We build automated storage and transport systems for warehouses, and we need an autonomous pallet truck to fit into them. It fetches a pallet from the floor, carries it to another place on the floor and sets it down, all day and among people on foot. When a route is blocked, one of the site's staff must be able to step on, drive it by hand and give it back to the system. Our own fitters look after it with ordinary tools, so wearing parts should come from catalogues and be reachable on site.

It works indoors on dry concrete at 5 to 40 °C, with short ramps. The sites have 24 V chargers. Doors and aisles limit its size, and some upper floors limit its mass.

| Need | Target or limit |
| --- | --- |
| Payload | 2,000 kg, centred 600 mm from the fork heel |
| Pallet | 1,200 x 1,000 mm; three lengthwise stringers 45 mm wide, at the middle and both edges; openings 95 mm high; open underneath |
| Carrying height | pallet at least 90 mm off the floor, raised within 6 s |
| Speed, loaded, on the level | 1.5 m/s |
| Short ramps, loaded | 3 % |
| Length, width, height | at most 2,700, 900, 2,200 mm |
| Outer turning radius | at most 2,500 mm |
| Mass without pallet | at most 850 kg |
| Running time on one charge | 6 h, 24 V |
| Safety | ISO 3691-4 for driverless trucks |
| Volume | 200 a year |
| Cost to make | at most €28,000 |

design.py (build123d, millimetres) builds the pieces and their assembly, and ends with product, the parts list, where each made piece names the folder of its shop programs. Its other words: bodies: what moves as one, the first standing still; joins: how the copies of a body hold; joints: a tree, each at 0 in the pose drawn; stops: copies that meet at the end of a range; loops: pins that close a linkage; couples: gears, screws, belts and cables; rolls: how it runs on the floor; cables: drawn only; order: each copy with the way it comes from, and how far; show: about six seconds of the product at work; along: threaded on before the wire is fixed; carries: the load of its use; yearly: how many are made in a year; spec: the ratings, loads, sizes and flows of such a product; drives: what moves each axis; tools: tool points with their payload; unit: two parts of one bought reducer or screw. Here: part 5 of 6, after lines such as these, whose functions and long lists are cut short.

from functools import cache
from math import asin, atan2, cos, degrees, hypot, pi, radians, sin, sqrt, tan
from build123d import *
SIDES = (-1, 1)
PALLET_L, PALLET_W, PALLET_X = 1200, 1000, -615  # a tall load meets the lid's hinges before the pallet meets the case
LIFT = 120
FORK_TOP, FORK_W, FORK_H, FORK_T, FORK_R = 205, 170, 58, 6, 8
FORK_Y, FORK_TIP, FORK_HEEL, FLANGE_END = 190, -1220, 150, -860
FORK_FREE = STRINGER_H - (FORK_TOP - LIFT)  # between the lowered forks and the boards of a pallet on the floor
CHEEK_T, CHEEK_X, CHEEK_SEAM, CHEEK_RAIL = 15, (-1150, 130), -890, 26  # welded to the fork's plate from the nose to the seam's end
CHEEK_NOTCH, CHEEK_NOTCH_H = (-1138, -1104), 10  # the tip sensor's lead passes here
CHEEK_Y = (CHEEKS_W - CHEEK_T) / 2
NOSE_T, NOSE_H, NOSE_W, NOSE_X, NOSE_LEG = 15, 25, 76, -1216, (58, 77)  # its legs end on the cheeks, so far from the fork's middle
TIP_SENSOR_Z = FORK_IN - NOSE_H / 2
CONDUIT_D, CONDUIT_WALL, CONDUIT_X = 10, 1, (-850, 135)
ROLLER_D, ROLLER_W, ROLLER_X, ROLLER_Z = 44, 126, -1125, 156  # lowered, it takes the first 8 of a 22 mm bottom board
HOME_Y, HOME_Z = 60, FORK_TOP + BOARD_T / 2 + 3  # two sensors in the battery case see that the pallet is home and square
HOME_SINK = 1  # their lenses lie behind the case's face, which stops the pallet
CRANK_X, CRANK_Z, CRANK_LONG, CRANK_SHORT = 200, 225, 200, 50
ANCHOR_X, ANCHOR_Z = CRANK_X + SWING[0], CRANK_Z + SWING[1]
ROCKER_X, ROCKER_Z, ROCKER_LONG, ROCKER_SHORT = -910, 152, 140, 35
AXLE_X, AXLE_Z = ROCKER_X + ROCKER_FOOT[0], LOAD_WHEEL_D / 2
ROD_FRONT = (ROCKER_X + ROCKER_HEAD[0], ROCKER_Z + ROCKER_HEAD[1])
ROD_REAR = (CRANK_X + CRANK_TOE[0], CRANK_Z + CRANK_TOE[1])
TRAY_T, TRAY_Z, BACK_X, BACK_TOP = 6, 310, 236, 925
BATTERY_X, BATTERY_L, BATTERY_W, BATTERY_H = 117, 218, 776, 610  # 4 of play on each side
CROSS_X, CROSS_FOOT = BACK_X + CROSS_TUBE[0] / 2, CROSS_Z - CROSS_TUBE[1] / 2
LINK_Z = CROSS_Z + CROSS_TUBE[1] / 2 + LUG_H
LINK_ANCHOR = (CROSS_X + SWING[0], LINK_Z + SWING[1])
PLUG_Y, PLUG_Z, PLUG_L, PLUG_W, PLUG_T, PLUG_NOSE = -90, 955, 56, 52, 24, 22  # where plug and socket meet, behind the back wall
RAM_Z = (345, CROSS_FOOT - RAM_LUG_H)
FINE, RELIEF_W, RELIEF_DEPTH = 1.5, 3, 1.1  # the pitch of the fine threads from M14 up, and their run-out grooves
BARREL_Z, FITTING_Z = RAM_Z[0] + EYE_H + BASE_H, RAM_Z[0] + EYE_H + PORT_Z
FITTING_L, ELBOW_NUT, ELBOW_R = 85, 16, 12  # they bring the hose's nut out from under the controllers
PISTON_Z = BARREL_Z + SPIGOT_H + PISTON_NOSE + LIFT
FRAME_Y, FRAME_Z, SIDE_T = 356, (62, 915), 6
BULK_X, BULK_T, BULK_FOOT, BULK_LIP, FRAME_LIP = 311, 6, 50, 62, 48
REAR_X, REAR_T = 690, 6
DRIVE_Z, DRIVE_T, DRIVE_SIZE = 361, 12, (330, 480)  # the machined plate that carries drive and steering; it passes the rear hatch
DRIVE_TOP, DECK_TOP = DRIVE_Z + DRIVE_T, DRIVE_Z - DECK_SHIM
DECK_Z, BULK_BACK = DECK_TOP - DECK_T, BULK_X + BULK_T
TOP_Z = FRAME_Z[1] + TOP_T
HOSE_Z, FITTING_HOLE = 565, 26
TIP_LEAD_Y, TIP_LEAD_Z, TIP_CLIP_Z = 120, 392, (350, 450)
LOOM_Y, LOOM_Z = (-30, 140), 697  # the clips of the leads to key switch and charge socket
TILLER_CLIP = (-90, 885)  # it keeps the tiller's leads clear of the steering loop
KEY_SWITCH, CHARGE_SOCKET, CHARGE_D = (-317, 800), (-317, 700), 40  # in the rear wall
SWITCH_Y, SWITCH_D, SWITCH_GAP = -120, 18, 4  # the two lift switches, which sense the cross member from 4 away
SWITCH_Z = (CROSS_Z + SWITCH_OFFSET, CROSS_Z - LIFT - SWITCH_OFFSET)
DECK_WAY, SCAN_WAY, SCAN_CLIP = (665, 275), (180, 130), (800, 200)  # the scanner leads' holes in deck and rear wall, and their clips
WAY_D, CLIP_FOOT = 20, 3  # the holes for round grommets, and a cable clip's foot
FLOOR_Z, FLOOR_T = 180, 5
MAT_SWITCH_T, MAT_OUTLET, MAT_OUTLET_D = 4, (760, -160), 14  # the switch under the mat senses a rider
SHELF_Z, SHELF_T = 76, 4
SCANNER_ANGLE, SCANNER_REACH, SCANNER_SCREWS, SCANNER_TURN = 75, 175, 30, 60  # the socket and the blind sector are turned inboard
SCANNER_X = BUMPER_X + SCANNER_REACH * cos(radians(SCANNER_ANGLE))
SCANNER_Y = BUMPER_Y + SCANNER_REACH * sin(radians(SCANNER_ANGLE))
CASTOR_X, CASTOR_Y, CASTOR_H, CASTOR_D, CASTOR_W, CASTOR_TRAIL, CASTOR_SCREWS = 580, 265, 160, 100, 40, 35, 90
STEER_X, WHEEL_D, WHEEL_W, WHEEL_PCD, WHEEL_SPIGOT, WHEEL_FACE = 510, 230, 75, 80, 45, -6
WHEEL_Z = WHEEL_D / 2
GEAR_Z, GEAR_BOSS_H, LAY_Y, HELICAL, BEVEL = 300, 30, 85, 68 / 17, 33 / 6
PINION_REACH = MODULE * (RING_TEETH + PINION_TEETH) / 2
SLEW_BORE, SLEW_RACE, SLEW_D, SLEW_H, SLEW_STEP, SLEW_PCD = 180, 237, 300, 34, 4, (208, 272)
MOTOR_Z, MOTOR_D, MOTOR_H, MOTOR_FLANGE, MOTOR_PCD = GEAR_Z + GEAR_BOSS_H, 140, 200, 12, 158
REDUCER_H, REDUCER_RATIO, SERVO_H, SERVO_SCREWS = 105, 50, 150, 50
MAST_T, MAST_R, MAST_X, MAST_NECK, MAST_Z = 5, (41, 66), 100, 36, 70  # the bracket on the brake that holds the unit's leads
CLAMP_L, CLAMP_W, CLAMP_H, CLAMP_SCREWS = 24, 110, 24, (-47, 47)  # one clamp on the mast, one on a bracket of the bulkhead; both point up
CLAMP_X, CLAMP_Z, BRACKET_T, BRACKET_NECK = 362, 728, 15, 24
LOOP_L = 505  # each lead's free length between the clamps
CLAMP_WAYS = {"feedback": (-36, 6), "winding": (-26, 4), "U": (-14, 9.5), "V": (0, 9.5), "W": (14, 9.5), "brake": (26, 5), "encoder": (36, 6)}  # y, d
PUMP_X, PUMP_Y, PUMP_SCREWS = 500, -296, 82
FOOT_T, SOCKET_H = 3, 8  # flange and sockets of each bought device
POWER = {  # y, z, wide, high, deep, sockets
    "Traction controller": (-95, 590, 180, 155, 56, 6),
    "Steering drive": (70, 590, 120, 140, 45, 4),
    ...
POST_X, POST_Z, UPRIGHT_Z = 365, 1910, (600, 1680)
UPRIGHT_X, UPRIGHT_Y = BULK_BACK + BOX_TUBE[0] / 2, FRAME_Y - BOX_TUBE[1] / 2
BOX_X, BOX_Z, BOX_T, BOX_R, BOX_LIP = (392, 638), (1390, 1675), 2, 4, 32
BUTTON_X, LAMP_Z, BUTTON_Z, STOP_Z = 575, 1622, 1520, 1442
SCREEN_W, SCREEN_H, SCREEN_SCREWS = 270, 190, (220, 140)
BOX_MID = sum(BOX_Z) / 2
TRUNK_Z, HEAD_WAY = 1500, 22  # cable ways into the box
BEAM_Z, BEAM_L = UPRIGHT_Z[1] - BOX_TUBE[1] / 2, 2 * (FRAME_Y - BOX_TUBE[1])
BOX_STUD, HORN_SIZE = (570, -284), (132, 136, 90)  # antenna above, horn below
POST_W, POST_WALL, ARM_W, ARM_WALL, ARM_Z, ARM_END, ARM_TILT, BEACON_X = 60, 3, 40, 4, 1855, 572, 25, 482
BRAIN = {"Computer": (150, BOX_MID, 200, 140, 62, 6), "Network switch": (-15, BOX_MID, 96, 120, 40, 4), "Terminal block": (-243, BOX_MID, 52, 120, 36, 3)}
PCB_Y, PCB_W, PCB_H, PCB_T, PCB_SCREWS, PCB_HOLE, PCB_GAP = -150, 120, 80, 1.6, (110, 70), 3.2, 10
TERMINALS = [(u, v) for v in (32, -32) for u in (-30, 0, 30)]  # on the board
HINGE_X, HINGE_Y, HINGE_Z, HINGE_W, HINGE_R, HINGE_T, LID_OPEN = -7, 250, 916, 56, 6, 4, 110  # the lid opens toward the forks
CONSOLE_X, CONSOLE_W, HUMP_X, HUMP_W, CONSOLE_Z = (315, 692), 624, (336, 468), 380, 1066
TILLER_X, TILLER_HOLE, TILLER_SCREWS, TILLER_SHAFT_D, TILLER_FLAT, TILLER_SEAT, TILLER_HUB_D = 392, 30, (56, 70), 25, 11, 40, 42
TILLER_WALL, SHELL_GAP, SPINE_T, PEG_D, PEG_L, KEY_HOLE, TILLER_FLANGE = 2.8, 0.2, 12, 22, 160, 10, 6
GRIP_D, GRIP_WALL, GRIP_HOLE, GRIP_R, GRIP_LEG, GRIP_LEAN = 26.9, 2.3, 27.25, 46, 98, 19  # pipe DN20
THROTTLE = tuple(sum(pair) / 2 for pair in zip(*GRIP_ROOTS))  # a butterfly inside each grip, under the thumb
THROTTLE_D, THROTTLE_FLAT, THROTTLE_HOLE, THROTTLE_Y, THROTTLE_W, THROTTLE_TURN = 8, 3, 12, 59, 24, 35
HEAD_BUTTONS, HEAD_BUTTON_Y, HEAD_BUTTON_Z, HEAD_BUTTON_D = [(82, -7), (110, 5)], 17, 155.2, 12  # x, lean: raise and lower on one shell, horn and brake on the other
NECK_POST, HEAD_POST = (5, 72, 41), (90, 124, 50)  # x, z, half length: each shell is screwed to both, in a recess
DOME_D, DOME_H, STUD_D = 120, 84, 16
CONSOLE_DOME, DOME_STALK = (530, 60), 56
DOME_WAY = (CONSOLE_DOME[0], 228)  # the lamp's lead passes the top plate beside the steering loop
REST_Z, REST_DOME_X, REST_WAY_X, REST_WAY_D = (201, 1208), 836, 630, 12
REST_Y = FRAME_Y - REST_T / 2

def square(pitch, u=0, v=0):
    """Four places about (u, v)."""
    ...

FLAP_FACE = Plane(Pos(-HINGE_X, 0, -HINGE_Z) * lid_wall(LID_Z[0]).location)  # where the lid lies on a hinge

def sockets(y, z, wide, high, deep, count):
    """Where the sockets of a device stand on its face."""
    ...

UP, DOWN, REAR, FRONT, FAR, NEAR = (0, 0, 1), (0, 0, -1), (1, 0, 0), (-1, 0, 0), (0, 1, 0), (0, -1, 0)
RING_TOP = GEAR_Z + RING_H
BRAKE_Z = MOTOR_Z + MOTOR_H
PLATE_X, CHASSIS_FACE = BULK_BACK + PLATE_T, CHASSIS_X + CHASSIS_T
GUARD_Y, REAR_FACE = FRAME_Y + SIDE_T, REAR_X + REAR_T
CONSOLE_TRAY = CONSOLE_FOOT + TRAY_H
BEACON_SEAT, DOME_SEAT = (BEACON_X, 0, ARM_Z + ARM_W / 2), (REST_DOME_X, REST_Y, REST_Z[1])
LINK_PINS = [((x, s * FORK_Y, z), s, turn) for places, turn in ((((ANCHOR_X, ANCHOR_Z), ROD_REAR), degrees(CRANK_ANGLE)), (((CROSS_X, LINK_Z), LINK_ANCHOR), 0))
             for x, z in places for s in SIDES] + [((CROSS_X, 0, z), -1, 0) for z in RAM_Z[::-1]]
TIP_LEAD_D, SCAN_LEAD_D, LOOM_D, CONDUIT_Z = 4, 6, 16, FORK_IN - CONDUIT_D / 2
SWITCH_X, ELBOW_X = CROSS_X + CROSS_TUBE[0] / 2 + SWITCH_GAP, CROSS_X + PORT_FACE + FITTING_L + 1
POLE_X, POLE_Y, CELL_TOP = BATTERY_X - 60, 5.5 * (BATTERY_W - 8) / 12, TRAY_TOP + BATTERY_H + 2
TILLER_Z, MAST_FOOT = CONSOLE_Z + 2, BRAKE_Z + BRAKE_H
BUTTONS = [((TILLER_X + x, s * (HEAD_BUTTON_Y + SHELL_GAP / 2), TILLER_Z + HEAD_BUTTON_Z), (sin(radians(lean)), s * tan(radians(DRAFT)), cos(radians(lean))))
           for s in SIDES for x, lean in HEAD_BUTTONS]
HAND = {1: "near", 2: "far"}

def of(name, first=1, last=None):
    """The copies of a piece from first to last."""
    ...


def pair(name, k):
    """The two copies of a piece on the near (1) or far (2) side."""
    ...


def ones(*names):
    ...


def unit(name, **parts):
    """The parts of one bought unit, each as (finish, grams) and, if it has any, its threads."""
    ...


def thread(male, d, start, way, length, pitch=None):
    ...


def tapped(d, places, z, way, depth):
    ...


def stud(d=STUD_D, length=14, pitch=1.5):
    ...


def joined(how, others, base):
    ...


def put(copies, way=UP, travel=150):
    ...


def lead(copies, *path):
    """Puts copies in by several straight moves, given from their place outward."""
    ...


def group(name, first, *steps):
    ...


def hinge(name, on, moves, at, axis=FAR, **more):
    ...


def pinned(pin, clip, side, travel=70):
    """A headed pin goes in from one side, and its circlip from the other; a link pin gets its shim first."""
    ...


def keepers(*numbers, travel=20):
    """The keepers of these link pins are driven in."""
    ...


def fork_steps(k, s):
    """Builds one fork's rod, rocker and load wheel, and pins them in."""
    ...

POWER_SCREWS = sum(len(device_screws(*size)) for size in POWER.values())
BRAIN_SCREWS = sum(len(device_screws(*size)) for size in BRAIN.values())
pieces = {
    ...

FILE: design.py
    **unit("touch panel 10 inch 24 V 10 W", Screen=("#3c3f44 plastic", 1100, [thread(False, 4, (0, y, z), REAR, 7.5) for y, z in square(SCREEN_SCREWS)])),
    **unit("inductive switch M18 24 V, flush, 8 mm", Lift_switch=("nickel", 50, stud(SWITCH_D, 34, 1))),
    **unit("photoelectric sensor M12 24 V", Tip_sensor=("nickel", 25, stud(12, 34, 1))),
    **unit("diffuse photoelectric sensor M12 24 V, set to 50 mm", Pallet_sensor=("nickel", 25, stud(12, 34, 1))),
    **unit("two-channel safety mat switch 24 V, made to size", Mat_switch=("black rubber", 1200)),
    **unit("hold-to-run butterfly throttle 24 V with return spring", Throttle_body=("black plastic", 70, stud(22, SPINE_T + 8)), Throttle_shaft=("steel", 60)),
    **unit("throttle wing with D-bore 8", Throttle_wing=("black plastic", 18)),
    **unit("snap-in push button 12 mm 24 V with lead and plug", Head_button=("black plastic", 4)),
    **unit("safety laser scanner 24 V 4 W", Scanner=("#2a2d31 paint", 520, tapped(5, [(s * SCANNER_SCREWS, 0) for s in SIDES], 0, UP, 9)),
           Scanner_hood=("#1c2733 plastic", 150)),
    **unit("3D navigation lidar 24 V 7 W", Lidar=("#3a3f4a plastic", 350)),
    **unit("3D pallet camera 24 V 8 W", Pallet_camera=("#2a2d31 paint", 450)),
    **unit("3D obstacle camera 24 V 8 W", Obstacle_camera=("#3c4046 paint", 600)),
    **unit("white LED beacon 24 V 6 W", Beacon=("white plastic", 220, stud(length=STUD_D))),
    **unit("white LED dome lamp 24 V 3 W", Dome_lamp=("#f4efe2 plastic", 200, stud(length=STUD_D))),
    **unit("lamp stalk M16", Lamp_stalk=("black plastic", 60, stud() + [thread(False, STUD_D, (0, 0, DOME_STALK), DOWN, 19, FINE)])),
    **unit("Wi-Fi antenna 2.4 and 5 GHz", Antenna=("black plastic", 60, stud())),
    **unit("voice horn 24 V 8 W", Horn=("#17191d plastic", 600, stud())),
    **unit("green LED lamp 24 V 2 W", Green_lamp=("#2fe08c plastic", 50, stud(22, 30))),
    **unit("push button 22 mm 24 V", Start_button=("#c8ccc8 plastic", 40, stud(22, 40))),
    **unit("emergency stop 22 mm, two break contacts", Stop_collar=("#c9bc74 plastic", 60, stud(22, 45)), Stop_button=("#a8281e plastic", 15)),
    **unit("tiller steering sensor 24 V with centring spring", Tiller_sensor=("blackened steel", 1300), Tiller_shaft=("steel", 600)),
}

bodies = {
    "drive frame": ones("Deck"),
    "load frame": [
        *ones("Battery case", "Battery tray", "Cross member", "Battery", "Battery cells", "Pole fuse", "Battery socket"),
        *of("Fork", 1, 2), *of("Fork cheek", 1, 4), *of("Fork nose", 1, 2), *of("Fork conduit", 1, 2), *of("Heel gusset", 1, 4), *of("Heel plate", 1, 2),
        *of("Inner heel plate", 1, 2), *of("Crank shaft", 1, 2), *of("Rocker pin", 1, 2), *of("Rocker circlip", 1, 2), *of("Grease nipple", 1, 6), *of("Cylinder lug", 1, 2),
        *of("Lug", 1, 4), *of("Lock screw", 5, 6), *of("Fork pin", 1, 2), *[f"{name}-{n}" for name in ("Link pin", "Keeper pin", "Pin shim", "Circlip") for n in (5, 6, 9)],
        *of("Circlip", 11, 12), *of("Tip sensor", 1, 2), *of("Pallet sensor", 1, 2), *of("Sensor nut", 1, 4), *of("Cable clip", 1, 4), *of("Plug screw", 1, 2),
        *of("Conduit bush", 1, 4), *of("Cross cap", 1, 2), *of("Hinge leaf", 1, 2), *of("Hinge screw", 1, 4),
    ],
    "lid": ["Battery lid-1", *of("Lid rest", 1, 2), *of("Hinge flap", 1, 2), *of("Lid sleeve", 1, 4), *of("Lid screw", 1, 4)],
    "battery plug": ones("Battery plug"),
    "pallet": ones("Pallet"),
    "crank": ["Torque tube-1", *of("Crank plate", 1, 4), *of("Crank hub", 1, 2), *of("Crank bush", 1, 4), *of("Link pin", 1, 4), *of("Keeper pin", 1, 4),
              *of("Pin shim", 1, 4), *of("Circlip", 1, 4), *of("Torque cap", 1, 2)],
    "barrel": [*ones("Barrel", "Cylinder base", "Cylinder eye", "Gland", "Rod guide", "Wiper", "Breather", "Hose fitting", "Hose elbow"), "Bush-11"],
    "ram": [*ones("Piston rod", "Piston", "Bore seal", "Piston guide"), "Cylinder eye-2", "Bush-12"],
    "drive unit": [*ones("Gearbox case", "Shaft seal", "Wheel bearing", "Crown bearing", "Ring gear", "Slewing inner ring", "Motor housing", "Motor stator",
                         "Brake magnet", "Motor encoder", "Steering dog", "Cable mast"),
                   *of("Lay bearing", 1, 2), *of("Motor bearing", 1, 2), *of("Ring screw", 1, 6), *of("Motor screw", 1, 4), *of("Brake screw", 1, 3),
                   *of("Dog screw", 1, 2), *of("Encoder screw", 1, 2), "Cable clamp-2", *of("Clamp screw", 3, 4)],
    "drive wheel": [*ones("Wheel shaft", "Drive wheel hub", "Drive tread"), *of("Wheel screw", 1, 5)],
    "lay shaft": ones("Lay shaft"),
    "motor rotor": ones("Motor rotor", "Input pinion", "Brake disc", "Encoder hub"),
    "steering pinion": ones("Reducer output", "Key", "Steering pinion", "Pinion washer", "Pinion screw"),
    "servo rotor": ones("Servo rotor", "Reducer sun"),
    "encoder pinion": [*ones("Angle shaft", "Encoder key", "Encoder pinion", "Encoder washer"), "Encoder screw-3"],
    "tiller": [*ones("Tiller shaft", "Tiller hub", "Tiller screw", "Tiller spine", "Neck post", "Head post", "Tiller shell", "Far tiller shell"), *of("Tiller peg", 1, 2),
               *of("Tiller grip", 1, 2), *of("Shell screw", 1, 4), *of("Grip screw", 1, 4), "Throttle body-1", "Panel nut-8", *of("Head button", 1, 4)],
    "throttle": ["Throttle shaft-1", *of("Throttle wing", 1, 2)],
}
joints = [
    hinge("cylinder pivot", "drive frame", "barrel", (CROSS_X, 0, RAM_Z[0])),
    {"name": "lift", "type": "slide", "on": "barrel", "moves": "ram", "at": [CROSS_X, 0, PISTON_Z], "axis": list(UP), "range": [-LIFT, 0]},
    hinge("crank", "drive frame", "crank", (ANCHOR_X, 0, ANCHOR_Z)),
    hinge("heel", "crank", "load frame", (CRANK_X, 0, CRANK_Z)),
    hinge("steering", "drive frame", "drive unit", (STEER_X, 0, RING_TOP + SLEW_H / 2), UP, range=[-90, 90]),
    hinge("traction", "drive unit", "drive wheel", (STEER_X, 0, WHEEL_Z)),
    hinge("lay shaft", "drive unit", "lay shaft", (STEER_X, LAY_Y, 220), UP),
    hinge("motor rotor", "drive unit", "motor rotor", (STEER_X, 0, MOTOR_Z + MOTOR_H / 2), UP),
    hinge("steering pinion", "drive frame", "steering pinion", (STEER_X, PINION_REACH, DRIVE_Z), UP),
    hinge("servo rotor", "drive frame", "servo rotor", (STEER_X, PINION_REACH, DRIVE_TOP + REDUCER_H), UP),
    hinge("encoder pinion", "drive frame", "encoder pinion", (STEER_X, -PINION_REACH, DRIVE_Z), UP),
    hinge("tiller", "drive frame", "tiller", (TILLER_X, 0, CONSOLE_Z - 50), UP, range=[-60, 60], holds_by="hand"),  # its stops and centring spring are inside the sensor
    hinge("throttle", "tiller", "throttle", (TILLER_X + THROTTLE[0], 0, TILLER_Z + THROTTLE[1]), range=[-THROTTLE_TURN, THROTTLE_TURN], holds_by="hand"),  # likewise
    hinge("lid", "load frame", "lid", (HINGE_X, 0, HINGE_Z), NEAR, range=[0, LID_OPEN], holds_by=ones("Hinge leaf", "Hinge flap")),
    {"name": "battery plug", "type": "slide", "on": "load frame", "moves": "battery plug", "at": [BACK_X + PLUG_T / 2, PLUG_Y, PLUG_Z], "axis": list(NEAR),
     "range": [0, PLUG_NOSE + 8], "comes_out": True, "after": {"lid": LID_OPEN}},
    {"name": "pallet", "type": "slide", "on": "load frame", "moves": "pallet", "at": [PALLET_X, 0, FORK_TOP], "axis": list(UP), "range": [0, FORK_FREE],
     "loose": True},  # it only lies on the forks, and the floor takes it for the last of the stroke
]
loops = [{"between": ["ram", "load frame"], "at": [CROSS_X, 0, RAM_Z[1]], "axis": list(FAR)}]
joins = [
    *joined("weld", [*ones("Bulkhead", "Rear wall"), *of("Crank lug", 1, 2), *of("Side plate", 1, 2)], "Deck-1"),  # MAG fillets, where nothing else is said
    *joined("weld", of("Stop block", 1, 2), "Drive plate-1"), *joined("press", of("Deck pin", 1, 2), "Deck-1"),
    *joined("weld", [*of("Crank lug", 1, 2), *of("Cylinder ear", 1, 2), *of("Link ear", 1, 4), *of("Side plate", 1, 2), "Clamp bracket-1"], "Bulkhead-1"),
    *joined("weld", [*of("Side plate", 1, 2), *of("Castor plate", 1, 2), *of("Scanner arm", 1, 2), *ones("Floor plate", "Bumper stay")], "Rear wall-1"),
    *joined("weld", [*of("Side plate", 1, 2), *of("Bumper lug", 1, 3), "Bumper stay-1"], "Floor plate-1"),
    ["Bumper lug-3", "Bumper stay-1", "weld"], ["Bumper rib-1", "Bumper skirt-1", "weld"],
    *joined("glue", ones("Bumper rim", "Mat switch"), "Floor plate-1"), ["Floor mat-1", "Mat switch-1", "glue"],
    *joined("weld", ["Battery tray-1", *of("Fork", 1, 2), *of("Heel gusset", 1, 4), *of("Heel plate", 1, 2)], "Battery case-1"),
    *joined("weld", ["Cross member-1", *of("Heel gusset", 1, 4), *of("Heel plate", 1, 2), *of("Inner heel plate", 1, 2)], "Battery tray-1"),
    *joined("weld", of("Lug", 1, 4) + of("Cylinder lug", 1, 2) + of("Heel plate", 1, 2), "Cross member-1"),
    *joined("press", of("Cross cap", 1, 2), "Cross member-1"),
    *joined("weld", of("Crank plate", 1, 4), "Torque tube-1"), *joined("press", of("Torque cap", 1, 2), "Torque tube-1"),
    ["Cylinder eye-1", "Cylinder base-1", "weld"],
    ["Barrel-1", "Cylinder base-1", "weld"],  # a full-penetration butt: TIG root and MAG fill, proved at 240 bar
    ["Cylinder eye-2", "Piston rod-1", "weld"], ["Bush-11", "Cylinder eye-1", "press"], ["Bush-12", "Cylinder eye-2", "press"],
    *joined("press", ones("Input pinion", "Brake disc", "Encoder hub"), "Motor rotor-1"),
    ["Reducer sun-1", "Servo rotor-1", "press"],
    ["Oil tank-1", "Pump unit-1", "press"],
    ["Battery-1", "Battery tray-1", "rests"],
    *joined("glue", of("Lid rest", 1, 2), "Battery lid-1"),
    *joined("weld", [*of("Upright", 1, 2), "Sensor pad-1"], "Top beam-1"),
    *joined("weld", [*of("Sensor pad", 1, 3), "Sensor arm-1"], "Sensor post-1"),
    ["Sensor pad-4", "Sensor arm-1", "weld"], ["Rivet nut-1", "Sensor arm-1", "crimp"], ["Rivet nut-2", "Backrest-1", "crimp"],
    *joined("weld", of("Box plate", 1, 2), "Box shell-1"),
    *joined("press", [*of("Box nut", 1, 4), *of("Door nut", 1, 4), *of("Chassis standoff", 1, 4)], "Box shell-1"),
    *joined("press", of("Board standoff", 1, 4), "Chassis plate-1"),
    *joined("glue", of("Cover post", 5, 8), "Console-1"),
    *joined("weld", [*ones("Tiller hub", "Neck post", "Head post"), *of("Tiller peg", 1, 2)], "Tiller spine-1"),
    *joined("press", of("Throttle wing", 1, 2), "Throttle shaft-1"),
    *joined("snap", of("Head button", 1, 2), "Tiller shell-1"), *joined("snap", of("Head button", 3, 4), "Far tiller shell-1"),
    *[[copy, f"{wall}-1", "snap"] for k, wall in enumerate(("Bulkhead", "Rear wall", "Top plate"), 1) for copy in pair("Grommet", k)],
    *joined("snap", of("Deck grommet", 1, 2), "Deck-1"),
    ["Window grommet-1", "Bulkhead-1", "snap"], ["Grommet-7", "Top plate-1", "snap"],
    *joined("glue", of("Cable clip", 1, 4), "Battery tray-1"), *joined("glue", of("Loom clip", 1, 3), "Bulkhead-1"),
    *joined("glue", of("Scanner clip", 1, 2), "Floor plate-1"),
    ["Keeper pin-9", "Cylinder lug-1", "press"], ["Keeper pin-10", "Cylinder ear-1", "press"],
    *[[clip, pin, "snap"] for clip, pin in zip(of("Circlip", 1, 12) + of("Rocker circlip", 1, 2), of("Link pin", 1, 10) + of("Fork pin", 1, 2) + of("Rocker pin", 1, 2))],
]

for k, s in zip(HAND, SIDES):
    side, y, rocker_plates = HAND[k], s * FORK_Y, [f"Rocker plate-{k}", f"Far rocker plate-{k}"]
    bodies |= {
        f"{side} link": [f"Upper link-{k}", *pair("Bush", k + 1)],
        f"{side} rod": [f"{name}-{k}" for name in ("Push rod", "Rod eye", "Rod sleeve", "Rod nut", "Rod end")] + pair("Bush", k + 3),
        f"{side} rocker": [f"Rocker bar-{k}", f"Bearing spacer-{k}", *rocker_plates,
                           *[copy for name in ("Rocker bush", "Axle", "Spring pin", "Lock screw", "Bearing inner ring", "Wheel shim") for copy in pair(name, k)]],
        f"{side} load wheel": [f"Load wheel hub-{k}", f"Load tread-{k}", *pair("Bearing outer ring", k)],
        f"{side} entry roller": [f"Entry roller-{k}"],
        f"{side} castor": [f"Castor fork-{k}"],
        f"{side} castor wheel": [f"Castor hub-{k}", f"Castor tread-{k}"],
    }
    joints += [
        hinge(f"{side} link", "drive frame", f"{side} link", (LINK_ANCHOR[0], y, LINK_ANCHOR[1])),
        hinge(f"{side} rod", "crank", f"{side} rod", (ROD_REAR[0], y, ROD_REAR[1])),
        hinge(f"{side} rocker", "load frame", f"{side} rocker", (ROCKER_X, y, ROCKER_Z)),
        hinge(f"{side} load wheel", f"{side} rocker", f"{side} load wheel", (AXLE_X, y, AXLE_Z)),
        hinge(f"{side} entry roller", "load frame", f"{side} entry roller", (ROLLER_X, y, ROLLER_Z)),
        hinge(f"{side} castor", "drive frame", f"{side} castor", (CASTOR_X, s * CASTOR_Y, CASTOR_H - 24), UP),
        hinge(f"{side} castor wheel", f"{side} castor", f"{side} castor wheel", (CASTOR_X + CASTOR_TRAIL, s * CASTOR_Y, CASTOR_D / 2)),
    ]
    loops += [
        {"between": [f"{side} link", "load frame"], "at": [CROSS_X, y, LINK_Z], "axis": list(FAR)},
        {"between": [f"{side} rod", f"{side} rocker"], "at": [ROD_FRONT[0], y, ROD_FRONT[1]], "axis": list(FAR)},
    ]
    joins += [
        [f"Castor plate-{k}", f"Side plate-{k}", "weld"], [f"Bush-{k}", f"Crank lug-{k}", "press"], [f"Wing-{k}", f"Upright-{k}", "weld"],
        *joined("weld", [f"Scanner arm-{k}", f"Bumper lug-{k}"], f"Side plate-{k}"),
        [f"Tube cap-{k}", f"Upright-{k}", "press"], [f"Box grommet-{k}", f"Upright-{k}", "snap"],
        *joined("weld", [*pair("Fork cheek", k), *pair("Heel gusset", k), f"Fork nose-{k}", f"Heel plate-{k}", f"Inner heel plate-{k}"], f"Fork-{k}"),
        *joined("weld", pair("Fork cheek", k), f"Fork nose-{k}"),
        *joined("weld", pair("Crank plate", k), f"Crank hub-{k}"), *joined("press", pair("Crank bush", k), f"Crank hub-{k}"),
        [f"Fork conduit-{k}", f"Fork-{k}", "weld"],  # by tacks
        *joined("press", pair("Conduit bush", k), f"Fork conduit-{k}"),
        *joined("weld", pair("Bolt sleeve", k), f"Upright-{k}"),
        *joined("press", pair("Bush", k + 1), f"Upper link-{k}"),
        *joined("weld", [f"Rod eye-{k}", f"Rod sleeve-{k}"], f"Push rod-{k}"),
        *joined("press", pair("Bush", k + 3), f"Rod eye-{k}"),
        *joined("weld", rocker_plates, f"Rocker bar-{k}"),
        *[[bush, plate, "press"] for bush, plate in zip(pair("Rocker bush", k), rocker_plates)],
        *[[pin, plate, "press"] for pin, plate in zip(pair("Spring pin", k), rocker_plates)],
        *[[f"Keeper pin-{n + k}", f"{ear}-{3 * k - 2}", "press"] for n, ear in ((0, "Crank plate"), (2, "Crank plate"), (4, "Lug"), (6, "Link ear"))],
        *joined("press", [f"Fork pin-{k}", f"Rocker pin-{k}"], f"Fork cheek-{3 * k - 2}"),
        *joined("press", pair("Bearing outer ring", k), f"Load wheel hub-{k}"),
        *joined("glue", pair("Cover post", k) + pair("Recess post", k), ["Side guard-1", "Far guard-1"][k - 1]),
    ]

TILT = (cos(radians(ARM_TILT)), 0, -sin(radians(ARM_TILT)))
# Every screw of drive unit, steering gear and castors, the set and lock screws, the piston and the gland go in with threadlocker.
order = [
    # The drive frame's weldment; its pivots are then reamed through the side plates
    {"put": ["Deck-1"]},
    put("Bulkhead-1", FRONT), put(of("Crank lug", 1, 2), DOWN), put(of("Cylinder ear", 1, 2), FRONT), put([*of("Link ear", 1, 4), "Clamp bracket-1"], REAR),
    put("Rear wall-1", REAR), put("Side plate-1", NEAR), put("Side plate-2", FAR), put(of("Castor plate", 1, 2), DOWN),
    put(of("Scanner arm", 1, 2), DOWN), put("Floor plate-1", REAR, 300), put("Bumper stay-1", DOWN), put(of("Bumper lug", 1, 3), DOWN),
    # Bushes, grommets and castors
    put("Bush-1", NEAR, 200), put("Bush-2", FAR, 200), *keepers(7, 8, travel=180), *keepers(10),
    lead(of("Grommet", 1, 2), (80, 0, 0), (0, 0, 560)), put(of("Grommet", 3, 4), REAR, 30), lead(of("Deck grommet", 1, 2), (0, 0, 30), (-60, 0, 0), (0, 0, 560)),
    put("Window grommet-1", FRONT, 80), put(of("Loom clip", 1, 2), REAR, 450), lead("Loom clip-3", (80, 0, 0), (0, 0, 80)),
    *[put([f"{name}-{k}" for name in ("Castor base", "Castor fork", "Castor hub", "Castor tread")], DOWN) for k in HAND], put(of("Castor screw", 1, 8), DOWN, 30),
    # The scanners slide in from the rear and are levelled, with the truck on its wheels if need be; then the bumper's skirt is screwed on
    lead(of("Levelling bolt", 1, 6), (0, 0, 53), (400, 0, 0)), put(of("Levelling nut", 1, 6), DOWN, 40), put(of("Scanner clip", 1, 2), DOWN),
    *[step for k, side in HAND.items() for step in (
        group(f"{side} scanner", f"Scanner shelf-{k}", put([f"Scanner-{k}", f"Scanner hood-{k}"], UP, 30), put(pair("Scanner screw", k), DOWN, 20)),
        lead(f"@{side} scanner", (0, 0, -20), (400, 0, 0)))], put(of("Levelling nut", 7, 12), DOWN, 30),
    group("bumper", "Bumper skirt-1", put("Bumper rib-1", DOWN, 30)), put("@bumper", REAR, 420),
    *[put(pair("Bumper screw", k), way, 30) for k, way in enumerate((NEAR, FAR, REAR), 1)],
    # The drive plate is welded and machined on its own, and goes in through the hatch
    put(of("Deck pin", 1, 2), UP, 600), put(of("Deck shim", 1, 4), UP, 600), group("drive plate", "Drive plate-1", put(of("Stop block", 1, 2), UP, 30)),
    lead("@drive plate", (0, 0, 90), (400, 0, 0)), put(of("Drive bolt", 1, 4), UP, 600),
    # The cylinder is pinned at its foot while that lies open
    group("cylinder", "Cylinder base-1", put("Cylinder eye-1", DOWN, 30), put("Barrel-1", UP, 30), put("Bush-11", NEAR, 40),
          group("ram", "Piston rod-1", put("Cylinder eye-2", UP, 30), put("Bush-12", NEAR, 40),
                group("gland", "Gland-1", {"put": ["Rod guide-1"], "in_place": "wound"}, put("Wiper-1", UP, 20)), put("@gland", DOWN, 80),
                put("Piston-1", DOWN, 30), put("Bore seal-1", DOWN, 20), {"put": ["Piston guide-1"], "in_place": "wound"}),
          put("@ram", UP, 90), put("Breather-1", FAR, 20)),
    put("@cylinder", FRONT, 100), *pinned("Link pin-10", 10, -1), lead("Hose fitting-1", (130, 0, 0), (0, 0, 560)),
    # Drive, steering and power electrics
    group("drive unit", [*ones("Gearbox case", "Wheel shaft", "Shaft seal", "Wheel bearing", "Crown bearing", "Lay shaft", "Input pinion"), *of("Lay bearing", 1, 2)],
          put(ones("Drive wheel hub", "Drive tread"), NEAR), put(of("Wheel screw", 1, 5), NEAR, 40), put("Ring gear-1", UP, 60),
          put(ones("Slewing inner ring", "Slewing outer ring"), UP, 60), put(of("Ring screw", 1, 6), UP, 80),
          put("Steering dog-1", UP, 30), put(of("Dog screw", 1, 2), UP, 100)),
    put("@drive unit", DOWN, 380), put(of("Deck screw", 1, 8), UP, 620),
    put(of("Lift switch", 1, 2), REAR, 450), put(of("Switch nut", 1, 2), REAR, 450),
    group("controllers", "Controller plate-1", put(ones(*POWER), REAR, 80), put(of("Device screw", 1, POWER_SCREWS), REAR, 80)),
    lead("@controllers", (190, 0, 0), (0, 0, 720)), lead(of("Plate screw", 1, 4), (250, 0, 0), (0, 0, 680)),
    group("motor", [*ones("Motor housing", "Motor stator", "Motor rotor"), *of("Motor bearing", 1, 2)], put(ones("Brake magnet", "Brake disc"), UP, 90),
          group("mast", "Cable mast-1", put("Cable clamp-2", REAR, 30), put(of("Clamp screw", 3, 4), REAR, 50)), put("@mast", UP, 40),
          put(of("Brake screw", 1, 3), UP, 80), put(ones("Motor encoder", "Encoder hub"), UP, 40), put(of("Encoder screw", 1, 2), UP, 40)),
    put("@motor", UP, 700), put(of("Motor screw", 1, 4), UP, 620), put("Cable clamp-1", REAR, 400), put(of("Clamp screw", 1, 2), REAR, 400),
    group("steering gear", ones("Reducer case", "Reducer output", "Reducer sun"), put("Key-1", FAR, 30), put("Steering pinion-1", DOWN, 50),
          put("Pinion washer-1", DOWN, 20), put("Pinion screw-1", DOWN, 30),
          put(ones("Servo housing", "Servo stator", "Servo rotor"), UP, 50), put(of("Servo screw", 1, 4), UP, 160)),
    lead("@steering gear", (0, 0, 90), (70, 0, 0), (0, 0, 560)),
    group("angle encoder", ones("Angle encoder", "Angle shaft"), put("Encoder key-1", FAR, 30), put("Encoder pinion-1", DOWN, 40),
          put("Encoder washer-1", DOWN, 20), put("Encoder screw-3", DOWN, 30)),
    lead("@angle encoder", (0, 0, 90), (70, 0, 0), (0, 0, 560)), put(of("Unit screw", 1, 8), UP, 30),
    put(ones("Pump unit", "Oil tank"), UP, 560), put(of("Pump screw", 1, 2), NEAR, 30), lead("Hose elbow-1", (12, 0, 0), (0, 0, 560)),
    put(ones("Key switch", "Charge socket"), REAR, 60), lead(["Panel nut-7", "Socket nut-1"], (-70, 0, 0), (0, 0, 280)),
    # The load frame with its linkage; the cross member and its lugs are welded and reamed on their own first
    group("load frame", "Battery case-1", put("Battery tray-1", REAR, 320),
          *[step for k, side in HAND.items() for step in (
              group(f"{side} fork", f"Fork-{k}", put(f"Fork conduit-{k}", DOWN, 80), put(pair("Fork cheek", k), DOWN, 80), put(f"Fork nose-{k}", DOWN, 50)),
              put(f"@{side} fork", DOWN, 80))],
          put(of("Inner heel plate", 1, 2), REAR, 320), put(of("Heel plate", 1, 2), REAR, 320), put(of("Heel gusset", 1, 4), REAR, 320),
          group("cross member", "Cross member-1", put(of("Lug", 1, 4), UP, 30), put(of("Cylinder lug", 1, 2), DOWN, 30)),
          put("@cross member", REAR, 100), *keepers(5, 6, 9),
          *[lead(f"Cross cap-{k}", (0, 30 * s, 0), (100, 0, 0)) for k, s in zip(HAND, SIDES)],
          put(["Battery socket-1", *of("Cable clip", 1, 4)], REAR, 80), put(of("Plug screw", 1, 2), REAR, 50),
          put(of("Pallet sensor", 1, 2), FRONT, 50), lead(of("Sensor nut", 3, 4), (42, 0, 0), (0, 0, -100)),
          group("crank", "Torque tube-1", put("Crank plate-2", NEAR, 80), put("Crank plate-1", NEAR, 40), put("Crank plate-3", FAR, 80), put("Crank plate-4", FAR, 40),
                put("Crank hub-1", NEAR, 70), put("Crank hub-2", FAR, 70), *[put(f"Crank bush-{n}", NEAR if n % 2 else FAR, 40) for n in range(1, 5)], *keepers(1, 2, 3, 4),
                put("Torque cap-1", NEAR, 30), put("Torque cap-2", FAR, 30)),
          put("@crank", REAR), put("Crank shaft-1", NEAR, 280), put("Crank shaft-2", FAR, 280), put(of("Lock screw", 5, 6), DOWN, 60),
          put("Grease nipple-1", NEAR, 180), put("Grease nipple-2", FAR, 180),
          *[step for k, s in zip(HAND, SIDES) for step in (
              *fork_steps(k, s), group(f"{HAND[k]} link", f"Upper link-{k}", put(pair("Bush", k + 1), NEAR, 40)),
              put(f"@{HAND[k]} link", REAR, 80), *pinned(f"Link pin-{4 + k}", 4 + k, s))]),
    # The frames are joined: four pins through the side plates, and the cylinder's upper pin through the bulkhead's windows
    put("@load frame", FRONT, 300),
    *[step for n in (1, 2, 7, 8) for step in pinned(f"Link pin-{n}", n, LINK_PINS[n - 1][1], 220)],
    lead("Link pin-9", (0, -62, 0), (130, 0, 0), (0, 0, 220)), *[lead(copy, (0, 30, 0), (130, 0, 0), (0, 0, 220)) for copy in ("Pin shim-9", "Circlip-9")],
    # The portal
    group("portal", "Top beam-1", put("Upright-1", NEAR, 50), put("Upright-2", FAR, 50), put(pair("Bolt sleeve", 1), NEAR, 50), put(pair("Bolt sleeve", 2), FAR, 50),
          put("Wing-1", NEAR, 30), put("Wing-2", FAR, 30), put("Sensor pad-1", UP, 30), put("Sensor post-1", UP, 30),
          put("Sensor pad-2", UP, 30), put("Sensor pad-3", FRONT, 30), put("Sensor arm-1", REAR, 30), put("Sensor pad-4", TILT, 30), put(of("Tube cap", 1, 2), UP, 30),
          put("Lidar-1", UP, 30), put(of("Sensor screw", 1, 4), UP, 70), put("Pallet camera-1", FRONT, 30), put(of("Sensor screw", 5, 8), FRONT, 100),
          put("Obstacle camera-1", TILT, 30), put(of("Sensor screw", 9, 12), TILT, 130), put("Rivet nut-1", UP, 30), put("Beacon-1", UP, 30),
          group("control box", "Box shell-1", put("Box plate-1", DOWN, 30), put("Box plate-2", UP, 30),
                *[lead(pair("Box nut", k), (0, -60 * s, 0), (220, 0, 0)) for k, s in zip(HAND, SIDES)],
                put(of("Door nut", 1, 4), FRONT, 20), put(of("Chassis standoff", 1, 4), FRONT, 30),
                group("chassis", "Chassis plate-1", put(of("Board standoff", 1, 4), FRONT, 30), put(ones(*BRAIN), REAR, 80),
                      put(of("Device screw", POWER_SCREWS + 1, POWER_SCREWS + BRAIN_SCREWS), REAR, 80),
                      put("Lamp board-1", REAR, 30), put(of("Board screw", 1, 4), REAR, 20)),
                put("@chassis", REAR, 260), put(of("Chassis screw", 1, 4), REAR, 20),
                put("Antenna-1", UP, 30), put("Stud nut-1", DOWN, 20), put("Horn-1", DOWN, 30), put("Stud nut-2", UP, 20),
                *[step for k, s in zip(HAND, SIDES) for step in (
                    put([f"Green lamp-{k}", f"Start button-{k}"], (0, s, 0), 60), put([f"Stop collar-{k}", f"Stop button-{k}"], (0, s, 0), 60),
                    put(of("Panel nut", 3 * k - 2, 3 * k), (0, -s, 0), 50))]),
          put("@control box", REAR, 120), put(of("Box screw", 1, 2), NEAR, 20), put(of("Box screw", 3, 4), FAR, 20),
          *[lead(f"Box grommet-{k}", (100, 0, 0), (0, -100 * s, 0), (200, 0, 0)) for k, s in zip(HAND, SIDES)],
          group("door", "Box door-1", put("Screen-1", REAR, 50), put(of("Screen screw", 1, 4), FRONT, 50)),
          put("@door", REAR, 60), put(of("Door screw", 1, 4), REAR, 20)),
    put("@portal", UP, 520), put(of("Portal bolt", 1, 2), NEAR, 70), put(of("Portal bolt", 3, 4), FAR, 70),
    *[lead(pair("Portal nut", k), (0, -22 * s, 0), (25, 0, 0), (0, 0, 480)) for k, s in zip(HAND, SIDES)],
    # Battery and covers; to change the battery, open the lid and pull the plug. It is charged with the lid open
    put(ones("Battery", "Battery cells"), UP, 730), put("Pole fuse-1", UP, 30), put("Battery plug-1", NEAR, 40),
    group("lid", "Battery lid-1", put(of("Lid rest", 1, 2), DOWN, 90), *[put([f"Hinge leaf-{k}", f"Hinge flap-{k}"], DOWN, 70) for k in HAND],
          put(of("Lid sleeve", 1, 4), FLAP_FACE.z_dir, 20), put(of("Lid screw", 1, 4), FLAP_FACE.z_dir, 20)),
    put("@lid", UP, 160), put(of("Hinge screw", 1, 4), FRONT, 20),
    put("Top plate-1", REAR, 620), put(of("Top screw", 1, 4), UP, 20), put(of("Grommet", 5, 7), UP, 30),
    put(ones("Tiller sensor", "Tiller shaft"), UP, 60), put(of("Top screw", 5, 8), UP, 150),
    group("console", "Console-1", put(of("Cover post", 5, 8), DOWN, 50), put("Lamp stalk-1", UP, 30), put("Stud nut-3", DOWN, 20)),
    lead("@console", (0, 0, 200), (620, 0, 0)), put(of("Cover screw", 5, 8), UP, 50), put("Dome lamp-1", UP, 30),
    # Each shell gets its buttons first, and their leads are plugged into the throttle before it is closed; wings, grips and shells come off again for repair
    group("tiller", "Tiller spine-1", put("Tiller hub-1", DOWN, 30), put(of("Tiller peg", 1, 2), NEAR, 100), put(ones("Neck post", "Head post"), NEAR, 100),
          put(ones("Throttle body", "Throttle shaft"), NEAR, 100), put("Panel nut-8", FAR, 90),
          *[step for k, s, shell in zip(HAND, SIDES, ones("Tiller shell", "Far tiller shell")) for step in (
              group(f"{HAND[k]} shell", shell, *[put(f"Head button-{n}", BUTTONS[n - 1][1], 20) for n in (2 * k - 1, 2 * k)]), put(f"@{HAND[k]} shell", (0, s, 0), 100),
              put(pair("Shell screw", k), (0, s, 0), 30), put(f"Throttle wing-{k}", (0, s, 0), 40), put(f"Tiller grip-{k}", (0, s, 0), 90))],
          put(of("Grip screw", 1, 4), (sin(radians(GRIP_LEAN)), 0, -cos(radians(GRIP_LEAN))), 20)),
    put("@tiller", UP, 60), put("Tiller screw-1", NEAR, 60),
    put("Service panel-1", REAR, 30), put(of("Panel screw", 1, 6), REAR, 20), put(ones("Bumper rim", "Mat switch"), UP, 1000), put("Floor mat-1", UP, 1000),
    put("Backrest-1", REAR, 550), put(of("Backrest sleeve", 1, 6), NEAR, 80), put(of("Backrest screw", 1, 6), NEAR, 80),
    put("Rivet nut-2", UP, 30), put("Dome lamp-2", UP, 30),
    *[step for k, s, guard in zip(HAND, SIDES, ones("Side guard", "Far guard")) for step in (
        group(f"{HAND[k]} guard", guard, put(pair("Cover post", k) + pair("Recess post", k), (0, -s, 0), 50)), put(f"@{HAND[k]} guard", (0, s, 0), 60),
        put(pair("Cover screw", k) + pair("Recess screw", k), (0, s, 0), 50))],
    put("Pallet-1", UP),
]


def cable(d, finish, *way):
    """A cable through (point, direction) pairs; a body's name among them says what the next points are fast to."""
    body, through = "drive frame", []
    for spot in way:
        if isinstance(spot, str):
            body = spot
        else:
            through.append([body, list(spot[0]), list(spot[1])])
    return {"d": d, "finish": finish, "through": through}


def port(name, k):
    """The mouth of a device's socket."""
    size, back = (POWER[name], PLATE_X) if name in POWER else (BRAIN[name], CHASSIS_FACE)
    return (back + size[4] + SOCKET_H, *sockets(*size)[k])


def terminal(k):
    """One of the lamp board's terminals: horn, green lamps and beacon along its top edge, then supply, outlet and inputs."""
    return (CHASSIS_FACE + PCB_GAP + PCB_T, PCB_Y + TERMINALS[k][0], BOX_MID + TERMINALS[k][1])


def jumper(d, finish, a, b):
    """A lead that bows out from one socket to another of the same panel."""
    run = Vector(0, b[1] - a[1], b[2] - a[2])
    radius = min(run.length / 2, 4 * d)
    way, top = run.normalized(), max(a[0], b[0]) + radius
    turns = [Vector(top, *a[1:]) + way * radius, Vector(top, *b[1:]) - way * radius]
    return cable(d, finish, (a, REAR), *[(tuple(p), tuple(way)) for p in (turns if run.length > 9 * d else [sum(turns, Vector()) / 2])], (b, FRONT))


def frame_lead(k, s, shift, *start):
    """Over the crank and up the back wall, two to a clip; a rolling loop takes the lift."""
    y, wall = s * (TIP_LEAD_Y + shift), BACK_X + CLIP_FOOT + TIP_LEAD_D
    return cable(TIP_LEAD_D, GREY, "load frame", *start, ((CRANK_X, y, 268), REAR), *[((wall, y, height), UP) for height in (TRAY_Z, *TIP_CLIP_Z)],
                 "drive frame", ((wall, y, 498), UP), ((wall + 22, y, 520), REAR), ((wall + 44, y, 420), DOWN), ((BULK_X, y, TIP_LEAD_Z), REAR),
                 ((BULK_X + 20, y, TIP_LEAD_Z), REAR), ((385, y, 412), REAR), ((412, y * 0.8, 445), UP), (port("Safety controller", (1, 10)[k - 1]), FRONT))


def tip_lead(k, s):
    """From a fork's tip through its conduit."""
    y, cheek, inside, z = s * FORK_Y, s * (FORK_Y - FORK_W / 2 + 3), s * TIP_LEAD_Y, CONDUIT_Z
    return frame_lead(k, s, TIP_LEAD_D / 2, ((NOSE_X + 39, y, TIP_SENSOR_Z), REAR), ((CHEEK_X[0], y - s * 26, z), (0.5, -s, 0)),
                      ((CHEEK_NOTCH[0] + 14, y - s * CHEEK_Y, z), (0.6, -0.8 * s, 0)), ((CHEEK_NOTCH[1], cheek, z), REAR), ((CHEEK_SEAM, cheek, z), REAR),
                      *[((x, inside, z), REAR) for x in (CONDUIT_X[0] - 5, FORK_HEEL)], ((168, inside, 228), UP))


def pallet_lead(k, s):
    return frame_lead(k, s, -TIP_LEAD_D / 2, ((HOME_SINK + 38, s * HOME_Y, HOME_Z), REAR), ((140, s * 72, 260), REAR), ((178, s * 98, 268), (0.4, s, 0)))


def floor_lead(d, k, s, shift, *start):
    """From under the platform through rear wall and deck; shift makes room for a second lead."""
    y, x, deck = s * (SCAN_WAY[0] + shift), DECK_WAY[0], s * (DECK_WAY[1] + shift)
    return cable(d, GREY, *start, ((720, y, SCAN_WAY[1]), FRONT), ((REAR_X - 2, y, SCAN_WAY[1]), FRONT),
                 ((x, y, 165), UP), ((x, deck, DECK_Z - 30), UP), ((x, deck, DECK_TOP), UP), ((x - 30, deck, DRIVE_TOP + 15), FRONT),
                 ((450, deck, DRIVE_TOP + 15), FRONT), ((418, s * 210, 420), (0, -s, 0.4)), (port("Safety controller", (0, 11)[k - 1]), FRONT))


def scanner_lead(k, s):
    clip = [((SCAN_CLIP[0] + dx, s * SCAN_CLIP[1], FLOOR_Z - FLOOR_T - CLIP_FOOT - SCAN_LEAD_D / 2), FRONT) for dx in (6, -6)]
    way = Vector(-cos(radians(SCANNER_TURN)), -s * sin(radians(SCANNER_TURN)))
    return floor_lead(SCAN_LEAD_D, k, s, 2, (Vector(SCANNER_X, s * SCANNER_Y, SHELF_Z + 24) + way * 62, way), *clip)


def wall_lead(d, finish, start, dz, clips, *end):
    """From the key switch or the charge socket in the rear wall to the bulkhead, and along it through so many clips."""
    loom = [((BULK_BACK + CLIP_FOOT + LOOM_D / 2, y + dy, LOOM_Z + dz), FAR) for y in LOOM_Y[:clips] for dy in (-10, 10)]
    return cable(d, finish, (start, FRONT), ((REAR_X - 40, *start[1:]), FRONT), ((565, -225, 715 + dz), (-1, 0.5, 0)), ((450, -185, 712 + dz), (-1, 0.6, 0)), *loom, *end)


def trunk(s, start, *end):
    """Up inside an upright, and into the control box."""
    x, y = UPRIGHT_X - 14, s * UPRIGHT_Y
    return cable(9, SHEATH, *start, ((x, y, UPRIGHT_Z[0] - 10), UP), ((x, y, TRUNK_Z - 42), UP), ((x + 42, y, TRUNK_Z), REAR), ((BOX_X[0] + 20, y, TRUNK_Z), REAR), *end)


def head_lead(dy, dz, start, *end):
    """From the control box through the top beam and up the sensor post."""
    return cable(5, SHEATH, (start, REAR), ((start[0] + 22, (start[1] + dy) / 2, 1625), UP), ((425, dy, BEAM_Z + dz), FRONT), ((386, dy, BEAM_Z + dz), FRONT),
                 ((POST_X + dz, dy, UPRIGHT_Z[1] + 2), UP), ((POST_X + dz, dy, ARM_Z - 40), UP), *end)


def motor_lead(way, finish, start, *end):
    """From the controllers up through the bulkhead's clamp, over the steering axis in a free arch, and down through the mast's clamp.

    Steering swings the arch and hardly twists it, by 35 degrees a metre at most. It bends to R105 straight ahead; at full lock the phases keep R75, the thin leads R65.
    """
    (y, d), r, top = CLAMP_WAYS[way], (DROP_X - RISE_X) / 2, MAST_FOOT + MAST_Z
    spring, lean = (LOOP_L - pi * r + CLAMP_Z + top + CLAMP_L) / 2, r * sqrt(0.5)
    return cable(d, finish, *start, *[((RISE_X, y, CLAMP_Z + t * CLAMP_L / 2), UP) for t in SIDES], ((RISE_X + r - lean, y, spring + lean), (1, 0, 1)),
                 "drive unit", ((DROP_X - r + lean, y, spring + lean), (1, 0, -1)), *[((DROP_X, y, top - t * CLAMP_L / 2), DOWN) for t in SIDES], *end)


def terminal_lead(way, finish, *start):
    """Through the steering loop into the motor's terminal box."""
    y = CLAMP_WAYS[way][0]
    return motor_lead(way, finish, start, ((DROP_X, y, MAST_FOOT), DOWN), ((STEER_X + 88, y, BRAKE_Z - 15), DOWN))


def tiller_lead(d, shift, *start):
    """From under the tiller's sensor forward to the bulkhead, and down beside the steering loop."""
    x, wall, (y, z) = TILLER_X + shift, BULK_BACK + CLIP_FOOT + LOOM_D / 2, TILLER_CLIP
    return cable(d, GREY, *start, "drive frame", ((x, 0, TOP_Z + 4), DOWN), ((x, 0, FRAME_Z[1] - 6), DOWN), ((TILLER_X - 24, 0, z - shift), FRONT),
                 *[((wall, y + dy, z - shift), NEAR) for dy in (50, -10)], ((385 + shift, -145, 825), (0.4, 0, -1)), ((400 + shift, -135, 660), DOWN),
                 ((404, shift - 58, 510), DOWN), (port("Safety controller", 5), FRONT))


def button_lead(point, way):
    """From a button of the tiller's head to its plug on the throttle, which passes the signal on."""
    foot, x, z = Vector(point) - Vector(way).normalized() * 12, TILLER_X + THROTTLE[0], TILLER_Z + THROTTLE[1]
    post = (TILLER_X + HEAD_POST[0], point[1], TILLER_Z + HEAD_POST[1] + 10)
    over = [(post, FRONT)] * (foot.X > post[0]) + [((x - 4, 0, z + 31), NEAR)] * (point[1] > 0)
    return cable(1.5, GREY, "tiller", (foot, -Vector(way)), *over, ((x, -HEAD_BUTTON_Y, z + 18), DOWN))


# Supply rails
#   Battery, 24 V 230 Ah -> pole fuse 200 A -> plug 175 A -> main fuse 160 A -> the charge socket, and safety contactor -> main contactor; 25 mm2 leads.
#   The safety contactor closes first, and the main contactor when the resistor across it has charged the drives; each has a mirror contact.
#     Traction controller, 200 A peak: traction motor (70 A rated, three extra-flexible single cores of 16 mm2), its winding sensor
#       and the encoder's second output; coil of the pump's contactor (1 A), lowering valve (1 A).
#     Fuse 100 A -> pump's contactor -> pump motor (75 A, 25 mm2).
#     Fuse 50 A -> steering drive, 60 A peak: servo (21 A rated, 6 mm2) with its encoder.
#   Fuse 15 A -> key switch -> converter, 24 V 10 A, isolated; 2.5 mm2. It stays on when the contactors open.
#     Safety controller (4 A). Safe outputs: both contactors' coils, and both poles of the brake (1.3 A). Enable and CAN to both drives; dome lamps.
#       Inputs: motor encoder, angle encoder, the second output of the servo's encoder, scanners, mat switch, the key's position,
#       the charge socket's pilot, tiller with throttle and buttons, lift switches, tip sensors, pallet sensors, oil pressure.
#     Far trunk -> lamp board (6 A, fuse 7.5 A): computer with its screen; network switch, which feeds lidar and cameras; beacon, green lamps and horn.
#   Near trunk: network, start buttons and both channels of the stop buttons, from the terminal block to the safety controller.
# Interlocks
#   A stop button opens both contactors and closes the brake. A scanner slows the drive under watch, and then does the same.
#   The steering angle is read on two channels, and compared with the servo's count: 2 degrees of difference stop the truck.
#   A charger in the socket keeps the contactors open.
#   Automatic: the mat must be free. Forks first, or steered past 45 degrees, where the scanners don't cover the way, the speed is held to 0.3 m/s.
#   Manual: it drives only while a rider stands on the mat and holds the throttle.
#   Both: it lifts only when both pallet sensors see the pallet, and the oil pressure tells that the load stays on.
RED, SHEATH, GREY, POWER_SHEATH = "red rubber", "black rubber", "grey rubber", "orange rubber"
PLUG_X, PLUG_IN, PLUG_OUT = BACK_X + PLUG_T / 2, PLUG_Y - PLUG_L, PLUG_Y + PLUG_L
RISE_X, DROP_X, ENCODER_SIDE = CLAMP_X + CLAMP_H / 2, STEER_X + MAST_X + CLAMP_H / 2, 20.5
cables = [
    cable(10, RED, "load frame", ((POLE_X, -POLE_Y, CELL_TOP + 20), UP), ((POLE_X + 45, 10 - POLE_Y, PLUG_Z + 35), REAR),
          "battery plug", ((PLUG_X, PLUG_IN - 60, PLUG_Z + 10), FAR), ((PLUG_X, PLUG_IN, PLUG_Z + 10), FAR)),
    cable(10, SHEATH, "load frame", ((POLE_X, POLE_Y, CELL_TOP), UP), ((POLE_X + 10, POLE_Y - 50, PLUG_Z + 15), NEAR),
          ((BATTERY_X, PLUG_IN - 20, PLUG_Z - 10), NEAR), (((BATTERY_X + PLUG_X) / 2, PLUG_IN - 80, PLUG_Z - 10), REAR),
          "battery plug", ((PLUG_X, PLUG_IN, PLUG_Z - 10), FAR)),
    cable(10, RED, "load frame", ((PLUG_X, PLUG_OUT, PLUG_Z + 10), FAR), ((252, 105, 905), DOWN), ((300, 105, 862), REAR),
          "drive frame", ((400, 150, 690), DOWN), ((404, 150, 600), DOWN), (port("Main fuse", 0), FRONT)),
    cable(10, SHEATH, "load frame", ((PLUG_X, PLUG_OUT, PLUG_Z - 10), FAR), ((252, 85, 900), DOWN), ((300, 85, 862), REAR),
          "drive frame", ((396, 125, 690), DOWN), ((420, 60, 630), NEAR), ((420, -14, 634), NEAR), (port("Traction controller", 4), FRONT)),
    jumper(10, RED, port("Main fuse", 1), port("Safety contactor", 2)),
    jumper(10, RED, port("Safety contactor", 0), port("Main contactor", 0)),
    jumper(3, RED, port("Safety contactor", 0), port("Precharge resistor", 1)),
    jumper(3, RED, port("Precharge resistor", 0), port("Main contactor", 2)),
    jumper(10, RED, port("Main contactor", 2), port("Traction controller", 5)),
    jumper(10, RED, port("Traction controller", 5), port("Pump fuse", 1)),
    jumper(6, RED, port("Main contactor", 2), port("Steering fuse", 1)),
    jumper(6, RED, port("Steering fuse", 0), port("Steering drive", 1)),
    jumper(6, SHEATH, port("Traction controller", 4), port("Steering drive", 1)),
    wall_lead(10, RED, (REAR_FACE - 2, CHARGE_SOCKET[0], CHARGE_SOCKET[1] + 6), -2.5, 2, ((385, 200, 700), REAR), ((444, 200, 630), DOWN), (port("Main fuse", 1), FRONT)),
    wall_lead(10, SHEATH, (REAR_FACE - 2, CHARGE_SOCKET[0], CHARGE_SOCKET[1] - 6), -14, 0, ((424, -100, 690), (0.1, 0.9, -0.5)), (port("Traction controller", 4), FRONT)),
    wall_lead(3, RED, (REAR_FACE - 2, *KEY_SWITCH), 5, 2, ((385, 225, 705), REAR), ((440, 230, 640), DOWN), (port("Main fuse", 2), FRONT)),
    wall_lead(3, RED, (REAR_FACE - 2, *KEY_SWITCH), 5, 2, ((385, 215, 708), REAR), ((446, 215, 640), DOWN), ((420, 210, 525), (-0.4, 0, -1)), (port("Converter", 1), FRONT)),
    *[wall_lead(4, GREY, (REAR_FACE - 2, *start), dz, 0, ((x, -132, 660), DOWN), ((x, -110, 525), DOWN), (port("Safety controller", 3), FRONT))
      for start, dz, x in ((KEY_SWITCH, 14, 412), (CHARGE_SOCKET, 20, 417))],  # the key's position, and the charger's pilot
    jumper(4, SHEATH, port("Steering drive", 1), port("Converter", 1)),
    jumper(5, GREY, port("Converter", 0), port("Safety controller", 9)),
    jumper(4, GREY, port("Safety controller", 8), port("Main contactor", 1)),
    jumper(4, GREY, port("Safety controller", 8), port("Safety contactor", 1)),
    jumper(5, GREY, port("Safety controller", 7), port("Steering drive", 0)),
    jumper(5, GREY, port("Safety controller", 2), port("Traction controller", 1)),
    *[terminal_lead(phase, POWER_SHEATH, (port("Traction controller", k), REAR), ((420, port("Traction controller", k)[1] + 36, 680 - 10 * k), (0, 1, 0.3)))
      for k, phase in enumerate("UVW", 1)],
    terminal_lead("winding", GREY, (port("Traction controller", 3), REAR), ((404, -62, 668), (-0.2, 0.7, 0.7))),
    *[motor_lead(way, GREY, start, ((STEER_X + 80, s * 36, MAST_FOOT + 22), FRONT), ((STEER_X + ENCODER_SIDE, s * ENCODER_SIDE, MAST_FOOT + 20), (-1, -s, 0)))
      for way, s, *start in (("feedback", -1, (port("Traction controller", 3), REAR), ((406, -70, 668), (-0.2, 0.5, 0.8))),
                             ("encoder", 1, (port("Safety controller", 7), REAR), ((404, -10, 502), UP), ((404, 36, 650), UP)))],
    motor_lead("brake", SHEATH, [(port("Safety controller", 6), REAR), ((400, -32, 498), UP), ((400, 26, 650), UP)],
               ((DROP_X, 26, MAST_FOOT), DOWN), ((STEER_X + 57, 26, MAST_FOOT - 30), FRONT)),
    cable(8, POWER_SHEATH, (port("Steering drive", 3), REAR), ((420, 150, 620), (0.4, 1, -0.4)),
          ((STEER_X - 46, PINION_REACH, DRIVE_TOP + REDUCER_H + SERVO_H - 26), REAR)),
    cable(5, GREY, (port("Steering drive", 2), REAR), ((412, 140, 606), (0.3, 1, -0.3)), ((STEER_X - 46, PINION_REACH + 8, DRIVE_TOP + REDUCER_H + SERVO_H - 35), REAR)),
    cable(5, GREY, (port("Safety controller", 11), REAR), ((420, 135, 535), (0.3, 0.7, 0.8)), ((STEER_X - 46, PINION_REACH - 8, DRIVE_TOP + REDUCER_H + SERVO_H - 35), REAR)),
    cable(6, GREY, ((STEER_X, -PINION_REACH, DRIVE_TOP + 74), UP), ((470, -170, 490), (-1, 0.5, 0)), (port("Safety controller", 3), FRONT)),
    cable(10, RED, (port("Pump fuse", 0), REAR), ((PUMP_X - 69, PUMP_Y + 25, HOSE_Z + 88), UP)),
    cable(10, SHEATH, (port("Traction controller", 4), REAR), ((424, -90, 625), NEAR), ((PUMP_X, PUMP_Y + 67, HOSE_Z + 100), NEAR)),
    cable(4, SHEATH, (port("Traction controller", 0), REAR), ((PUMP_X - 69, PUMP_Y + 50, HOSE_Z + 135), NEAR)),  # the pump contactor's coil
    cable(5, SHEATH, (port("Traction controller", 0), REAR), ((450, -205, 630), (1, -0.3, 0)), ((580, -228, 630), (1, -0.2, -0.3)),
          ((PUMP_X + 95, PUMP_Y + 20, HOSE_Z + 18), DOWN)),  # the lowering valve
    cable(4, GREY, ((PUMP_X + 25, PUMP_Y + 96, HOSE_Z), FAR), ((470, -150, 520), (-1, 0, -0.7)), (port("Safety controller", 1), FRONT)),  # the oil pressure
    cable(13, SHEATH, ((PUMP_X - 40, PUMP_Y + 72, HOSE_Z), FAR), ((PUMP_X - 56, -130, HOSE_Z), (-0.3, 1, 0)),
          "barrel", ((ELBOW_X + ELBOW_NUT + ELBOW_R, 0, FITTING_Z + ELBOW_R + 28), DOWN)),  # the hydraulic hose, with bends of R100 and more
    *[cable(4, GREY, ((SWITCH_X + 38, SWITCH_Y, z), REAR), ((x, SWITCH_Y - 4, z - 45), DOWN), ((x, SWITCH_Y - 4, 540), DOWN), (port("Safety controller", 2), FRONT))
      for x, z in zip((404, 398), SWITCH_Z)],
    *[wire for k, s in zip(HAND, SIDES) for wire in (tip_lead(k, s), pallet_lead(k, s), scanner_lead(k, s))],
    floor_lead(4, 1, -1, -3, ((*MAT_OUTLET, FLOOR_Z - FLOOR_T - 5), DOWN)),
    tiller_lead(6, 3),
    tiller_lead(5, -3, "tiller", ((TILLER_X + THROTTLE[0], -20, TILLER_Z + THROTTLE[1] - 18), DOWN), ((TILLER_X + 52, -24, TILLER_Z + 62), FRONT),
                ((TILLER_X + 18, -34, TILLER_Z + 57), FRONT), ((TILLER_X, -16, TILLER_Z + 54), FAR), ((TILLER_X, 0, TILLER_Z + 38), DOWN)),  # throttle and buttons
    *[button_lead(point, way) for point, way in BUTTONS],
    cable(4, SHEATH, ((*CONSOLE_DOME, CONSOLE_TRAY + DOME_STALK - 2), DOWN), ((*CONSOLE_DOME, CONSOLE_TRAY - 14), DOWN), ((DOME_WAY[0], CONSOLE_DOME[1] + 16, TOP_Z + 4), FAR),
          ((DOME_WAY[0], DOME_WAY[1] - 16, TOP_Z + 18), FAR), ((*DOME_WAY, TOP_Z + 2), DOWN), ((*DOME_WAY, 890), DOWN),
          ((450, 272, 600), (-0.4, -0.3, -1)), ((410, 130, 496), NEAR), (port("Safety controller", 9), FRONT)),
    cable(4, SHEATH, (DOME_SEAT, DOWN), ((REST_DOME_X, REST_Y, 1180), DOWN), ((760, REST_Y, 1110), (-1, 0, -0.6)),
          ((REST_WAY_X, REST_Y, 985), DOWN), ((REST_WAY_X, REST_Y, 890), DOWN),
          ((450, 280, 600), (-0.4, -0.3, -1)), ((410, 130, 490), NEAR), (port("Safety controller", 10), FRONT)),

    trunk(1, [(port("Converter", 2), REAR), ((405, 300, 515), (0, 0.7, 0.7))], ((510, 250, 1470), NEAR), ((510, -130, 1470), NEAR),
          ((470, -180, 1490), (-1, -0.3, 0.3)), (terminal(3), FRONT)),
    trunk(-1, [(port("Safety controller", 4), REAR), ((416, -130, 500), NEAR), ((380, -215, 500), (-0.7, -0.7, 0)), ((342, -295, 525), (-0.2, -0.8, 0.5))],
          ((490, -300, 1530), (0.3, 0.8, 0.6)), (port("Terminal block", 0), FRONT)),
    cable(6, GREY, (port("Terminal block", 2), REAR), ((520, -170, 1590), FAR), ((520, 10, 1590), FAR), (port("Computer", 0), FRONT)),
    jumper(5, RED, terminal(4), port("Computer", 1)),
    jumper(4, RED, terminal(4), port("Network switch", 0)),
    jumper(4, GREY, terminal(5), port("Computer", 2)),
    jumper(5, GREY, port("Network switch", 3), port("Computer", 3)),
    cable(5, GREY, (port("Computer", 4), REAR), ((BOX_X[1] + BOX_T - 32, 60, BOX_MID), REAR)),
    cable(4, SHEATH, (port("Computer", 5), REAR), ((530, 180, 1610), NEAR), ((BOX_STUD[0], -240, 1630), NEAR), ((*BOX_STUD, BOX_Z[1] - 2), UP)),
    cable(4, SHEATH, (terminal(0), REAR), ((520, -235, 1500), (0.5, -0.4, -0.8)), ((*BOX_STUD, BOX_Z[0] + 30), DOWN), ((*BOX_STUD, BOX_Z[0] + 2), DOWN)),
    *[cable(4, SHEATH, (terminal(1), REAR), ((545, s * 30 - 200, 1605), (0.3, s, 0.1)), ((BUTTON_X, s * (FRAME_Y - 32), LAMP_Z), (0, s, 0)),
            ((BUTTON_X, s * FRAME_Y, LAMP_Z), (0, s, 0))) for s in SIDES],
    *[cable(4, GREY, ((BUTTON_X, s * (FRAME_Y - reach), z), (0, -s, 0)), ((BUTTON_X, s * (FRAME_Y - 50), z), (0, -s, 0)),
            ((540, s * 20 - 225, z + 35), (-0.3, -0.6 * s, 0.6)), (port("Terminal block", 1), FRONT))
      for s in SIDES for reach, z in ((0, BUTTON_Z), (45, STOP_Z))],
    head_lead(-3, -3, port("Network switch", 1), ((POST_X, 0, POST_Z), UP)),
